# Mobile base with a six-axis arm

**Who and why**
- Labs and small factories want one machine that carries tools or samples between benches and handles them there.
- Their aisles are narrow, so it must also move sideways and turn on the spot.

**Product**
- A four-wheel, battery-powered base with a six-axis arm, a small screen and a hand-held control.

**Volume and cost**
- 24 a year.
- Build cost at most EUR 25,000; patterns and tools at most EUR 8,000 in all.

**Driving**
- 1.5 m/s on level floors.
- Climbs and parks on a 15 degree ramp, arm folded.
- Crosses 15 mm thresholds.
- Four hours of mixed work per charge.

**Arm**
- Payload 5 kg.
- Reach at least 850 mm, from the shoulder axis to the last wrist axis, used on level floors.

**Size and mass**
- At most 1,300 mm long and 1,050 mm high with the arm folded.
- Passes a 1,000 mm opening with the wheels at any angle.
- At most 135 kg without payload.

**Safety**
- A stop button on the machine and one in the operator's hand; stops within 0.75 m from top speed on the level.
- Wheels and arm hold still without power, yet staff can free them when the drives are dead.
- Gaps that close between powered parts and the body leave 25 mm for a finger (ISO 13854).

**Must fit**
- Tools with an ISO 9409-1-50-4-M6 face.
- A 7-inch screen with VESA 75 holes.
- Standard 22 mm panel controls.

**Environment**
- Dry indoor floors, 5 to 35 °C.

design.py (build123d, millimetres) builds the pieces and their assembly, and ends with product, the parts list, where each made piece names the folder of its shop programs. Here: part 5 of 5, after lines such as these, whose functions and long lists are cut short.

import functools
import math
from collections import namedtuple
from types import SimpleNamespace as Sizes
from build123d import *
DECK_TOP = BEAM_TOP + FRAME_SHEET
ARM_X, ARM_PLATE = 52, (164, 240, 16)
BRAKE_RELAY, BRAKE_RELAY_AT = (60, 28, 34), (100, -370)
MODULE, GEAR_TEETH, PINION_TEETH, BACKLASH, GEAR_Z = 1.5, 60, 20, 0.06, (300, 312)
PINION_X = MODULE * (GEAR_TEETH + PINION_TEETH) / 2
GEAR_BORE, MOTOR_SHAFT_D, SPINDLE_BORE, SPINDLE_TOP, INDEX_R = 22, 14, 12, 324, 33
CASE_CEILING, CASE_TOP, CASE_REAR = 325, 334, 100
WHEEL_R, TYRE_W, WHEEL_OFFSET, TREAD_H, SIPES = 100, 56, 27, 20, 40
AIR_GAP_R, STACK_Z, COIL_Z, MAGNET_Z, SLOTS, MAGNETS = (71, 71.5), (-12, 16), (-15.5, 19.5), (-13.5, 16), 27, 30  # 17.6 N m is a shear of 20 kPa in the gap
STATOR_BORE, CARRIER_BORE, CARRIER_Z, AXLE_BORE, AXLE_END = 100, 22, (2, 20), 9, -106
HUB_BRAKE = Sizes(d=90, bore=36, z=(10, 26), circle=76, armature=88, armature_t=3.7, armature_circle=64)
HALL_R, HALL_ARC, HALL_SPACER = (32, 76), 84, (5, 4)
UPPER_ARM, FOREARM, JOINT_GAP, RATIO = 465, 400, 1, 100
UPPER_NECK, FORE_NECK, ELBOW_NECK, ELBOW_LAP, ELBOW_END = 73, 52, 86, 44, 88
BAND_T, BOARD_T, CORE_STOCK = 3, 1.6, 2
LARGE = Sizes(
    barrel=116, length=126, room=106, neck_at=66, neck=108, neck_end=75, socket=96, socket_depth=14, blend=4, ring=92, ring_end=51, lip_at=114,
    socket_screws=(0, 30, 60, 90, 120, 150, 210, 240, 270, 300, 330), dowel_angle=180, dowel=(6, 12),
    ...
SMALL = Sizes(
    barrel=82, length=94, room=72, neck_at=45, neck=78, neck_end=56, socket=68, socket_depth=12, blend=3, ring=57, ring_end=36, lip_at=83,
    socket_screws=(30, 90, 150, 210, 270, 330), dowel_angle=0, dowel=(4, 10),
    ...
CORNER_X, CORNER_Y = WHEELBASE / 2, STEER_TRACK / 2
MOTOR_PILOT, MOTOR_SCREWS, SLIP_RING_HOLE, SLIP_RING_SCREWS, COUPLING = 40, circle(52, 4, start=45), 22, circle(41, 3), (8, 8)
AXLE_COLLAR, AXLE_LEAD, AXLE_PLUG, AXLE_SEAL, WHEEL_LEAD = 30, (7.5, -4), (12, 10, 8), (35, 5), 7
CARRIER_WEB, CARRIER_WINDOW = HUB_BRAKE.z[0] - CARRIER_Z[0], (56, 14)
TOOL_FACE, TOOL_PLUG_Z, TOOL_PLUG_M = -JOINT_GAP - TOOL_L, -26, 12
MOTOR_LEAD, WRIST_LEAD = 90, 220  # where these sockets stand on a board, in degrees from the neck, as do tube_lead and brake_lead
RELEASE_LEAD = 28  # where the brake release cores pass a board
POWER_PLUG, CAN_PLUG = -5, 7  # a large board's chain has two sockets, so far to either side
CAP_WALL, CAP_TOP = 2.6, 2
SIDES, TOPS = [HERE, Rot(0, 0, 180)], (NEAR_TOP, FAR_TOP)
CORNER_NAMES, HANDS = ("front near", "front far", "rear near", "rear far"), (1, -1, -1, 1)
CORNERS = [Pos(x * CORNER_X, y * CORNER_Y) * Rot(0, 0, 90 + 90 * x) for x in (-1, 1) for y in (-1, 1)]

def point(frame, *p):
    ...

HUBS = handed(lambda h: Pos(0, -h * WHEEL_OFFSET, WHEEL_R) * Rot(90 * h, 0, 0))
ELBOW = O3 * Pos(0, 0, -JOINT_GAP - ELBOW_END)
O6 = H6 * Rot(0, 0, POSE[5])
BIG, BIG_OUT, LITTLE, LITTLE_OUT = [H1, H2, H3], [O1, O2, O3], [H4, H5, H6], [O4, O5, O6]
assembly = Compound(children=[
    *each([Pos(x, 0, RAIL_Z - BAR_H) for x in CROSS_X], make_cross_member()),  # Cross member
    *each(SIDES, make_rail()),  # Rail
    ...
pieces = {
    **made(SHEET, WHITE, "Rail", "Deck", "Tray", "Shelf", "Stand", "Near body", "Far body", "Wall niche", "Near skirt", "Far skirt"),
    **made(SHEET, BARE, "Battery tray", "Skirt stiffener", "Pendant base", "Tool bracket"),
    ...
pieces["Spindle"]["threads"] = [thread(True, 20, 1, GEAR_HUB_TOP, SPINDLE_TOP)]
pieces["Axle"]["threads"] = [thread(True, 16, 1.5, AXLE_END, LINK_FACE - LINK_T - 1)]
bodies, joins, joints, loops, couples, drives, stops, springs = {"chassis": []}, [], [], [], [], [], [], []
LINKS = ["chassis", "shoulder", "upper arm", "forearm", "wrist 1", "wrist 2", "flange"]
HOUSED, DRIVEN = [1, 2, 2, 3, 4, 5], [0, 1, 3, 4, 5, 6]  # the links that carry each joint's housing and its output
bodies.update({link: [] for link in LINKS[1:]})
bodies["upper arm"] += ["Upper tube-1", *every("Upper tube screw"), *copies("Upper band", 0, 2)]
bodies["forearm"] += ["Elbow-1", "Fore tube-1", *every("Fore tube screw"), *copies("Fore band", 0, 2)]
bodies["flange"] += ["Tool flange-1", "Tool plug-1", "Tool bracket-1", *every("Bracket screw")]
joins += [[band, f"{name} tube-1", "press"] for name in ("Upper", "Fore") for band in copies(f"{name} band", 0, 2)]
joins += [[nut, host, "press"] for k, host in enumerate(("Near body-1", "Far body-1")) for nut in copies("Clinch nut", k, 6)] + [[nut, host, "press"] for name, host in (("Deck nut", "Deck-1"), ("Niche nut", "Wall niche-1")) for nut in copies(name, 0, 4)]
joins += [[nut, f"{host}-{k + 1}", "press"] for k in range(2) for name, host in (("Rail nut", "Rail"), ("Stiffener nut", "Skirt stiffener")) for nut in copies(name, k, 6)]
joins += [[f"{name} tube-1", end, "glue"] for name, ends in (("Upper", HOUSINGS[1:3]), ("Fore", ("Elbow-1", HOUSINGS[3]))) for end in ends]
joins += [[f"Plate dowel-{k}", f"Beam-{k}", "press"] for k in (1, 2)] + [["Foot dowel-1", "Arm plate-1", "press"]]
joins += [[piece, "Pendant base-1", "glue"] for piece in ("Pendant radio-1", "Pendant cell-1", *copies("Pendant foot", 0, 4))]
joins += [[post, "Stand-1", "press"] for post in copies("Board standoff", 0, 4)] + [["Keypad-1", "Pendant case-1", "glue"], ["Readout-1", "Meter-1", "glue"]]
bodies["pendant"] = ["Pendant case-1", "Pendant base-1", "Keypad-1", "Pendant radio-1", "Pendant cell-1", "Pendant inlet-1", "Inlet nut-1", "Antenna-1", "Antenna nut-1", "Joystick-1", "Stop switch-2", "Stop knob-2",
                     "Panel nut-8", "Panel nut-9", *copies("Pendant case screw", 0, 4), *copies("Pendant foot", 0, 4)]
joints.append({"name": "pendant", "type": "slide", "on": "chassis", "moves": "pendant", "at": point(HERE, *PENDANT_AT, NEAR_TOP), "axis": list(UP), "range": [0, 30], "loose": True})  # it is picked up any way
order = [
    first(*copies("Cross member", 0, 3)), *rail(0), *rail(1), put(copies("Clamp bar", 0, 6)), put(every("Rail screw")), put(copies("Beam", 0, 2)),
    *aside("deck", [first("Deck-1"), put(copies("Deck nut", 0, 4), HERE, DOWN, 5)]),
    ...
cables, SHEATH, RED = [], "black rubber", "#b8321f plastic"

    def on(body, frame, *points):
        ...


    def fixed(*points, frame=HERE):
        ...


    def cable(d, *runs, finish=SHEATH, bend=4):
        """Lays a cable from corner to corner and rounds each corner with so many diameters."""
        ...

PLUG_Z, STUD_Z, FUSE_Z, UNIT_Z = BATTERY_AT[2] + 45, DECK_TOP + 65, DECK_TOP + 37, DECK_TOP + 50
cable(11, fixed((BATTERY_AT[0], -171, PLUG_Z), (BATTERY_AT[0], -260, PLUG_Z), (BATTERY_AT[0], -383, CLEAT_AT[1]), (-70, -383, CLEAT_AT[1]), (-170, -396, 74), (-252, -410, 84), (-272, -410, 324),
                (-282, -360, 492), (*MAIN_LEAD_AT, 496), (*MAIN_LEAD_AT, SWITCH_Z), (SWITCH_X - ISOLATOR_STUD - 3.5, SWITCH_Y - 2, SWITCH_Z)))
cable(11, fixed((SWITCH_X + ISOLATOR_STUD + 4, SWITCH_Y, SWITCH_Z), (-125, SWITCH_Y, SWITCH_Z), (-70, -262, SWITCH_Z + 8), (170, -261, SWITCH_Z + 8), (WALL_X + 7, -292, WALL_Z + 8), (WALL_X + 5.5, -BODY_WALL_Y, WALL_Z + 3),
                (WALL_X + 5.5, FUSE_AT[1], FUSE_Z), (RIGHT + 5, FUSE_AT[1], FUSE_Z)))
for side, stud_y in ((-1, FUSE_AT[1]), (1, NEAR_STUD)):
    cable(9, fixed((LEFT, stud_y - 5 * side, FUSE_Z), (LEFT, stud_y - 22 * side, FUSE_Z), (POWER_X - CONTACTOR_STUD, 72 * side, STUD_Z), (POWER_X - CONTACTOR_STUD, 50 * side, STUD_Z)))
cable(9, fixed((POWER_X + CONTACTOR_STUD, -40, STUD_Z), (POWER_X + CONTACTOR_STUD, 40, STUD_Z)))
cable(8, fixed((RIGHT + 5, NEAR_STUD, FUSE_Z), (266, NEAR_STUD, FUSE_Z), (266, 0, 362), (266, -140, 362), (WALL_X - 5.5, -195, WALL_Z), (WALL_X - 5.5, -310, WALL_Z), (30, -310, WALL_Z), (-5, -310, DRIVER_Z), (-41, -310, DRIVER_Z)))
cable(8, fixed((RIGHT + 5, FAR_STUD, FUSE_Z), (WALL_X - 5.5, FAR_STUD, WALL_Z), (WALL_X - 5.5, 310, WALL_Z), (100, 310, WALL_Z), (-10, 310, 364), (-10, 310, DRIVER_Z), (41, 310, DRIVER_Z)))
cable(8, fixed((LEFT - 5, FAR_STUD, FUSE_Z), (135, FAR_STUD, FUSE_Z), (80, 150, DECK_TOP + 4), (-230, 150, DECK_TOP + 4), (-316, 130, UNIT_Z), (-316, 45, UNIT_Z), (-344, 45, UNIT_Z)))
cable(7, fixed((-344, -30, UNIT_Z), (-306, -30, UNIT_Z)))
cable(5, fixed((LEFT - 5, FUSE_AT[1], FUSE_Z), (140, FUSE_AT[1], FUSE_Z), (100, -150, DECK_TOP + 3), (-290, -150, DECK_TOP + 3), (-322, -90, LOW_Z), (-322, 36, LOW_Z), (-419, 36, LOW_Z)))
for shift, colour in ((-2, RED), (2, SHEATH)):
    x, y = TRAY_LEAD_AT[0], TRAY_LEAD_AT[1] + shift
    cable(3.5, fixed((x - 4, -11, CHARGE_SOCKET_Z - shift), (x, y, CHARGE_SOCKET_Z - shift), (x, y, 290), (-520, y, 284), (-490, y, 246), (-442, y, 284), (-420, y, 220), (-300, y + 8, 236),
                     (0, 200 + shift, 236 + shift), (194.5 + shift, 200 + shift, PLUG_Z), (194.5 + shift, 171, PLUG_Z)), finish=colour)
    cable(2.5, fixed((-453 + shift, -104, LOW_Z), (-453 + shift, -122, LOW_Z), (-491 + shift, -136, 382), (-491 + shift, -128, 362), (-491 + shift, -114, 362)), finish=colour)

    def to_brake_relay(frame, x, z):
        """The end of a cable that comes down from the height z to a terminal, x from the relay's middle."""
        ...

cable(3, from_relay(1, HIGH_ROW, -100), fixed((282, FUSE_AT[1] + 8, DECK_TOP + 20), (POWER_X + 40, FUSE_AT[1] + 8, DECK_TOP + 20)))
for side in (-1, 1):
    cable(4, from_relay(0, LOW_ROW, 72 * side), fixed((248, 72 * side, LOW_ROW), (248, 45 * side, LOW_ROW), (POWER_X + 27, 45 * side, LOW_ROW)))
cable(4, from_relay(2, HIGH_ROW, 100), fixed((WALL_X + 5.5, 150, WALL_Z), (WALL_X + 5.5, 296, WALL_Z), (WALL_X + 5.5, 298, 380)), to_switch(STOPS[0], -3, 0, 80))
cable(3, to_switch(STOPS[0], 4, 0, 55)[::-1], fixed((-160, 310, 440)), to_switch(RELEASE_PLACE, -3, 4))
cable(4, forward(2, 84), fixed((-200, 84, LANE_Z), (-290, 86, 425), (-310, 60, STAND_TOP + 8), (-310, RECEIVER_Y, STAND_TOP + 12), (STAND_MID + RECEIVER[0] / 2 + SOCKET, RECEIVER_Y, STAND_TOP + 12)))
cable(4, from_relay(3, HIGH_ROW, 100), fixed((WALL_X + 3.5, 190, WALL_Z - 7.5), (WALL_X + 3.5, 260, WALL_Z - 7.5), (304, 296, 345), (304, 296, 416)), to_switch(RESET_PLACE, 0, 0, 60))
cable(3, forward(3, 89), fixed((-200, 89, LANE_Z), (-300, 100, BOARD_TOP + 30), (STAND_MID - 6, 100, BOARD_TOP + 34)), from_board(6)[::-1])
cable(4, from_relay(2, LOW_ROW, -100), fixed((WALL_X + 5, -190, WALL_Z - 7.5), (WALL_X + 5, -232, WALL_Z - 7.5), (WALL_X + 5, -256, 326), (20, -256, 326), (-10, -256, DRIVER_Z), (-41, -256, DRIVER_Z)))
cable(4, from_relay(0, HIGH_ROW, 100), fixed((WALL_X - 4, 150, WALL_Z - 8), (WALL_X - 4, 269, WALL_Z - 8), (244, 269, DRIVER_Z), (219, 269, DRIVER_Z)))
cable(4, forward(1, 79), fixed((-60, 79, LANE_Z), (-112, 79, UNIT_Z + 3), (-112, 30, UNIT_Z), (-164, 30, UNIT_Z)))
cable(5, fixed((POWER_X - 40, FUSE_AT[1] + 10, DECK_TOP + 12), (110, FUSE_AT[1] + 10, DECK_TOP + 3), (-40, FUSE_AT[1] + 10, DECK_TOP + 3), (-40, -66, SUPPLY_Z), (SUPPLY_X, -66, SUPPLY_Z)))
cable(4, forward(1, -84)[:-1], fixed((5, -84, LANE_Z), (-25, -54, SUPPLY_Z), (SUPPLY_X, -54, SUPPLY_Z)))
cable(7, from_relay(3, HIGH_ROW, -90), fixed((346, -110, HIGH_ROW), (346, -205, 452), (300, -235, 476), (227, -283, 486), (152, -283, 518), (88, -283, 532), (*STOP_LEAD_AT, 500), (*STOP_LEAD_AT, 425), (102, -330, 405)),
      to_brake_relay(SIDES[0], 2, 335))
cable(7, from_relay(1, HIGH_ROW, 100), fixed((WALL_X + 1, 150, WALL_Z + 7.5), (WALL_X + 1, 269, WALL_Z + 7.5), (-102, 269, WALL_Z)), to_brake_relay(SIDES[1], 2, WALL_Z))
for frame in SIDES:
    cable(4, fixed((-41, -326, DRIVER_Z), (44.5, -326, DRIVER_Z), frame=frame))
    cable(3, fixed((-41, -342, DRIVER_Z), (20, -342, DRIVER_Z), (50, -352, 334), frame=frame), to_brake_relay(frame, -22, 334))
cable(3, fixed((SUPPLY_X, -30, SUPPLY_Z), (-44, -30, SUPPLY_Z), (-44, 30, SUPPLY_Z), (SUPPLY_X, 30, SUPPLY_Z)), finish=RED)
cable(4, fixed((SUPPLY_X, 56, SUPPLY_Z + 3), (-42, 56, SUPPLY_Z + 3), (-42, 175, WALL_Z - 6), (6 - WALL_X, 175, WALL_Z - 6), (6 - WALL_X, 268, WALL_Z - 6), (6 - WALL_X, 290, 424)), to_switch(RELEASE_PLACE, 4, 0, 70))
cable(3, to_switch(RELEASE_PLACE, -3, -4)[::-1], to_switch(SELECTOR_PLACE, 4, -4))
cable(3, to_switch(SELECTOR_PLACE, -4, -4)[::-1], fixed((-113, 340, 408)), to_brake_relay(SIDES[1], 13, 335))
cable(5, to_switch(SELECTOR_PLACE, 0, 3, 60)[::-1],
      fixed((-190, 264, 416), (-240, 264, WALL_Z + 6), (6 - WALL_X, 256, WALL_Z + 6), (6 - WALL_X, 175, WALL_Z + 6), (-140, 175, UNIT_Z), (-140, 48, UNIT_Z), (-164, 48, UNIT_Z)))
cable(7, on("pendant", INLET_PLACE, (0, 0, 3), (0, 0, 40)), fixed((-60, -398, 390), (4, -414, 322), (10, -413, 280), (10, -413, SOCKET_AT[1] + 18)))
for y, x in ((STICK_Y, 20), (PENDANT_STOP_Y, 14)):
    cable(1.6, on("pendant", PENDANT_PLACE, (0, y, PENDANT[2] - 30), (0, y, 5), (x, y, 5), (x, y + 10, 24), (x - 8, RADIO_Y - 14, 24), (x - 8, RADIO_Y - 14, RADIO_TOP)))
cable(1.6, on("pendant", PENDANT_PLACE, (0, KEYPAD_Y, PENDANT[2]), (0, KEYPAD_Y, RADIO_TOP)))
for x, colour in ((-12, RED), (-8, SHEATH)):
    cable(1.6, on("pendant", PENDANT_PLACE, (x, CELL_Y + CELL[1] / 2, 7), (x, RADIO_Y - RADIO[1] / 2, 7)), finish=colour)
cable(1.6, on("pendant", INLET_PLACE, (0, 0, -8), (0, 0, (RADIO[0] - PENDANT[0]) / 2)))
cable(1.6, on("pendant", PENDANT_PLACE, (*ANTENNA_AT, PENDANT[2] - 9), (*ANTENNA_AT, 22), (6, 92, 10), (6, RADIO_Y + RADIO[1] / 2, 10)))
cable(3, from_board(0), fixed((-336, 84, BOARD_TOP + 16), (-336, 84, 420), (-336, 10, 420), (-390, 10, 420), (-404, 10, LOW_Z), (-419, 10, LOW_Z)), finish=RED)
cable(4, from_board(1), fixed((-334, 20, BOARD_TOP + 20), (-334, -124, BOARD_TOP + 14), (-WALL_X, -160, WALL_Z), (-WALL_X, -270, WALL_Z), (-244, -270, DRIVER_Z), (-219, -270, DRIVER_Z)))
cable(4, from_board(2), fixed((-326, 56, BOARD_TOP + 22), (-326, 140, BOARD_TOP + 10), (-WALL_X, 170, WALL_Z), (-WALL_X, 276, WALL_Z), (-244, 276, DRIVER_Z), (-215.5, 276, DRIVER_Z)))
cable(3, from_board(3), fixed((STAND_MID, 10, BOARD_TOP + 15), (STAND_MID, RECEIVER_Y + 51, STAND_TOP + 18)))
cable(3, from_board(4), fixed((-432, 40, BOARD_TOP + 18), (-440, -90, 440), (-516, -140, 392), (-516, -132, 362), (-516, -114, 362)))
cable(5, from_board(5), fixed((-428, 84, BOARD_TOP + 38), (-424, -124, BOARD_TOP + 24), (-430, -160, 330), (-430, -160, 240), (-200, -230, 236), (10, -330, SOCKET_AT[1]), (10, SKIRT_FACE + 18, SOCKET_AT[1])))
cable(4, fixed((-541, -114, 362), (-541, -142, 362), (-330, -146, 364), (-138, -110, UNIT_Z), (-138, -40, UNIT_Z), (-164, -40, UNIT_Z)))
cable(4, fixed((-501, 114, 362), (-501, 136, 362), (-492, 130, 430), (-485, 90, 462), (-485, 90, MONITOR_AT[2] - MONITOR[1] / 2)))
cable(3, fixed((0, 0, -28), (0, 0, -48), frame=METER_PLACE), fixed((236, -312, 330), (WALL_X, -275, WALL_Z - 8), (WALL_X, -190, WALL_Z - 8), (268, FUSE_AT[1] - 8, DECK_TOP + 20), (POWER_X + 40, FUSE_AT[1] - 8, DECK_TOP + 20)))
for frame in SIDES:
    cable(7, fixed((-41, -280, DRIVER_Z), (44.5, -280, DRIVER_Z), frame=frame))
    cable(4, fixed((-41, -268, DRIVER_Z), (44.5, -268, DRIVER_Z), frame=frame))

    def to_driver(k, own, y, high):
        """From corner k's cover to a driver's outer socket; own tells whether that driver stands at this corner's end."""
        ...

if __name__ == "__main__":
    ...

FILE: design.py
    for k, (name, frame, hub, hand) in enumerate(zip(CORNER_NAMES, CORNERS, HUBS, HANDS)):
        wheel_end, fork, link = hand > 0, f"{name} fork", f"{name} link"
        mirrored = lambda *points: [(x, hand * y, z) for x, y, z in points]
        cable(6, fixed(*mirrored((0, 0, CASE_TOP + 50), (0, 0, 408), (36, 42, 408), (130, 42, 408), *to_driver(k, wheel_end, 50 if wheel_end else 22, 404 if wheel_end else 396)), frame=frame))
        cable(6, fixed(*mirrored((PINION_X + 36, 0, CASE_TOP + 75), (130, 0, CASE_TOP + 75), *to_driver(k, not wheel_end, -16 if wheel_end else 0, 384 if wheel_end else 404)), frame=frame))
        cable(3, fixed(*mirrored((-INDEX_R, 0, GEAR_Z[1] + 43.2), (-INDEX_R, 0, 372), (10, -42, 372), (130, -42, 372), *to_driver(k, not wheel_end, -24 if wheel_end else -8, 368)), frame=frame))
        side, brake_x = SIDES[k % 2], -12 if wheel_end else 22
        cable(3, fixed(*mirrored((0, -9, CASE_TOP + 50), (0, -9, 398), (36, -42, 398), (130, -42, 398), (170, -30, 392)), frame=frame),
              fixed((BRAKE_RELAY_AT[0] + 2 * brake_x, -30 - CORNER_Y, 392), frame=side), to_brake_relay(side, brake_x, 335))
        loop_y, stub_z = AXLE_PLUG[1] - AXLE_END - WHEEL_OFFSET + 3.5 * WHEEL_LEAD, AXLE_END + AXLE_PLUG[2]
        cable(WHEEL_LEAD, on(fork, frame, *mirrored((0, 0, SPINDLE_TOP - COUPLING[1]), (0, 0, 202), (-26, 36, 199), (-36, 80, 194))),
              on(link, frame, *mirrored((0, loop_y, 160), (0, loop_y, WHEEL_R))), on(link, hub, (0, 0, stub_z)), bend=3.2)
        lead_z, coil_r, board_z = AXLE_LEAD[1], STATOR_BORE / 2 + 9, STACK_Z[0] - HALL_SPACER[1]
        for x, y, lift in ((-2, -1.15, -0.4), (-2, 1.15, -0.4), (0, 0, 1.6)):
            cable(2.2, on(link, hub, (x, y, stub_z), (x, y, lead_z + lift), (-29, y, lead_z + lift), (-41, 6 * y, COIL_Z[0] - 1), (-coil_r, 6 * y, COIL_Z[0] - 1)), finish=RED, bend=3)
        window, z = Vector(CARRIER_WINDOW[0] / 2, 0).rotate(Axis.Z, 30), lead_z + 1
        cable(2.4, on(link, hub, (2.2, -1, stub_z), (2.2, -1, z), (HALL_R[0] + 6, -1, z), (HALL_R[0] + 6, -1, board_z)), bend=3)
        cable(1.8, on(link, hub, (2.2, 1.3, stub_z), (2.2, 1.3, z), (21, 1.3, z), (window.X, window.Y, z), (window.X, window.Y, HUB_BRAKE.z[0])), bend=3)

    # Arm: 48 V, its return and the twisted CAN pair run from board to board as loose cores, over each cable tube's end and through each neck.
    # All sockets face the cap, and the leads to them come up round the board's rim, with a loop to plug them by.
    def joint_at(i):
        return (LARGE, BIG[i]) if i < 3 else (SMALL, LITTLE[i - 3])

    def over_plug(j, d, pin):
        """From a socket's pin up through its plug, to the height at which a lead turns under the cap."""
        return [(j.plug_r, pin, j.board_z + BOARD_T), (j.plug_r, pin, j.length + j.cap_h - CAP_TOP - 0.3 - d / 2)]

    def round_rim(j, d, pin, lane):
        """On from there, down inside the cap and past the board."""
        points, down, rim = over_plug(j, d, pin), j.plug_r + 6.1 * d, (j.board + d) / 2 + 0.6
        return points + [(down, lane, points[1][2]), (down, lane, j.lip_at), (rim, lane, j.board_z + 4), (rim, lane, j.board_z - 2)]

    def through_tube(i, n):
        """Core n from the mouth of joint i's cable tube to its socket; the elbow's go to the fused one."""
        (j, frame), light = joint_at(i), i >= 2
        d, frame = (SMALL if light else LARGE).core, frame * Rot(0, 0, WRIST_LEAD if i == 2 else j.tube_lead)
        points, lane = over_plug(j, d, PINS[light][n]), (n - 1) * (d + 0.3)
        return on(LINKS[DRIVEN[i]], frame, (0, lane, -JOINT_GAP - j.web)) + on(LINKS[HOUSED[i]], frame, (0, lane, j.case_end), (0, lane, points[1][2]), *points[::-1])

    def to_neck(i, n):
        """Core n from its socket on joint i's board into the neck."""
        j, frame = joint_at(i)
        lane = (n - 1) * (j.core + 0.3)
        return on(LINKS[HOUSED[i]], frame, *round_rim(j, j.core, PINS[i > 2][n], lane), (j.case / 2 + 9, lane, j.neck_at))

    PINS = [(POWER_PLUG - 2.5, POWER_PLUG + 2.5, CAN_PLUG), (-4.5, -1.5, 3)]  # where the cores leave a large and a small board's sockets, from their middle
    for n, colour in enumerate((RED, SHEATH, "#3f62a8 plastic")):
        lane = (n - 1) * (LARGE.core + 0.3)
        cable(LARGE.core, fixed((-164, lane, UNIT_Z), (-130, lane, UNIT_Z), (-80, lane, DECK_TOP + 4), (ARM_X - 20, lane, DECK_TOP + 4), (ARM_X - lane, lane, DECK_TOP + 30)), through_tube(0, n), finish=colour)
        cable(LARGE.core, to_neck(0, n), through_tube(1, n), finish=colour)
        cable(LARGE.core, to_neck(1, n), to_neck(2, 2 - n)[::-1], finish=colour)
        lane = (n - 1) * (SMALL.core + 0.3)
        cable(SMALL.core, through_tube(2, n)[::-1], on("forearm", ELBOW, (0, -lane, 30), (40, -lane, 0), (ELBOW_NECK + 60, 0, lane)), to_neck(3, n)[::-1], finish=colour)
        for i in (3, 4):
            cable(SMALL.core, through_tube(i, n)[::-1], to_neck(i + 1, 2 - n if i == 3 else n)[::-1], finish=colour)
        cable(SMALL.core, through_tube(5, n)[::-1], on("flange", O6, (lane, lane, TOOL_PLUG_Z), (8 - SMALL.neck / 2, lane, TOOL_PLUG_Z)), finish=colour)
    for i in range(6):
        (j, frame), body = joint_at(i), LINKS[HOUSED[i]]
        for n in (-1, 0, 1):
            lane = n * (j.motor_core + 0.1)
            cable(j.motor_core, on(body, frame * Rot(0, 0, MOTOR_LEAD), *round_rim(j, j.motor_core, n * (3.5 if i < 3 else 3), lane), (j.brake / 2 + 2.5, lane, j.brake_z[0] + 1),
                                   (j.stator / 2 - 3.6, lane, j.stack[1] + j.turns - 0.5)), finish=RED)
        rim = round_rim(j, 1.6, -1, -1)
        cable(1.6, on(body, frame * Rot(0, 0, j.brake_lead), *rim, (rim[-1][0], -1, j.brake_z[0] + 3), (j.brake / 2, -1, j.brake_z[0] + 3)))

    # Each joint's release core runs beside the chain from the arm controller, passes the boards before its own, and ends on the third pin of the brake socket
    RELEASE_CORE = 0.9

    def release_runs(i, n):
        """Core n in joint i, each run toward the cap: up the cable tube, up from the neck, and up from the brake socket."""
        (j, frame), body = joint_at(i), LINKS[HOUSED[i]]
        lane, plug = (n - (i + 5) / 2) * (RELEASE_CORE + 0.2), over_plug(j, RELEASE_CORE, 2)
        top, beside, down, rim = plug[1][2], -(SMALL if i >= 2 else LARGE).core / 2 - 1, j.cap_bore / 2 - CAP_WALL - 2, j.board / 2 + 1.2
        chain = frame * Rot(0, 0, WRIST_LEAD if i == 2 else j.tube_lead)
        tube = on(LINKS[DRIVEN[i]], chain, (beside, lane, -JOINT_GAP - j.web)) + on(body, chain, (beside, lane, j.case_end), (beside, lane, top), (lane - 12, lane, top))
        neck = on(body, frame, (j.case / 2 + 8, -lane, j.neck_at - 1.5 * j.core)) + on(body, frame * Rot(0, 0, RELEASE_LEAD), (rim, -lane, j.board_z - 2), (rim, -lane, j.board_z + 4), (down, -lane, j.lip_at + 3), (down, -lane, top))
        return tube, neck, on(body, frame * Rot(0, 0, j.brake_lead), *plug) + on(body, frame * Rot(0, 0, 120), (j.plug_r - 8, 0, top)) * (i >= 2)

    for n in range(6):
        lane = (n - 2.5) * (RELEASE_CORE + 0.2)
        runs = [fixed((-164, lane, UNIT_Z + 3), (-129, lane, UNIT_Z + 3), (-79, lane, DECK_TOP + 6.6), (ARM_X - 22, lane, DECK_TOP + 6.6), (ARM_X - 6, lane, DECK_TOP + 30))]
        for i in range(n + 1):
            tube, neck, plug = release_runs(i, n)
            runs += [on("forearm", ELBOW, (3, lane, 30), (40, lane, 3), (ELBOW_NECK + 60, 3, lane))] * (i == 3)
            runs += [tube if i < 2 else neck, (plug if i == n else neck if i < 2 else tube)[::-1]]
        cable(RELEASE_CORE, *runs, finish="#d9b52b plastic")

    steer = lambda angles: {f"{name} steering": angle for name, angle in zip(CORNER_NAMES, angles)}
    product = {
        "name": "MDBOT-4W4H mobile base with six-axis arm", "yearly": 24, "pieces": pieces, "bodies": bodies, "joins": joins, "joints": joints, "loops": loops, "stops": stops, "couples": couples,
        "springs": springs, "drives": drives, "cables": cables, "order": order,
        "rolls": {"along": [1, 0, 0], "wheels": [[f"{name} wheel", f"Tyre-{k + 1}"] for k, name in enumerate(CORNER_NAMES)]},
        "tools": [{"on": "Tool flange-1", "at": point(O6, 0, 0, TOOL_FACE), "payload_kg": 5}],
        "show": [
            {"move": {"roll": -400, "elbow": 85}, "seconds": 1.6},
            {"move": {"base": -75, "shoulder": -55, "wrist 1": 50, "wrist 2": 40}, "seconds": 1.5},
            {"move": {"shoulder": -75, "elbow": 110, "wrist 3": 175}, "seconds": 1.2},
            {"move": {"base": 0, "shoulder": 0, "elbow": 85, "wrist 1": 0, "wrist 2": 0, "wrist 3": 0, **steer((90, 90, 90, 90))}, "seconds": 1.6},
            {"move": {"elbow": 0, **steer((0, 0, 0, 0))}, "seconds": 1.2},
            {"move": {"roll": 0}, "seconds": 1}],
        "spec": {"grams": 105000, "volts": 36, "mates": [["Monitor plate-1", "VESA 75"], ["Tool flange-1", "PCD 50"], ["Arm base-1", "PCD 132"]]}}
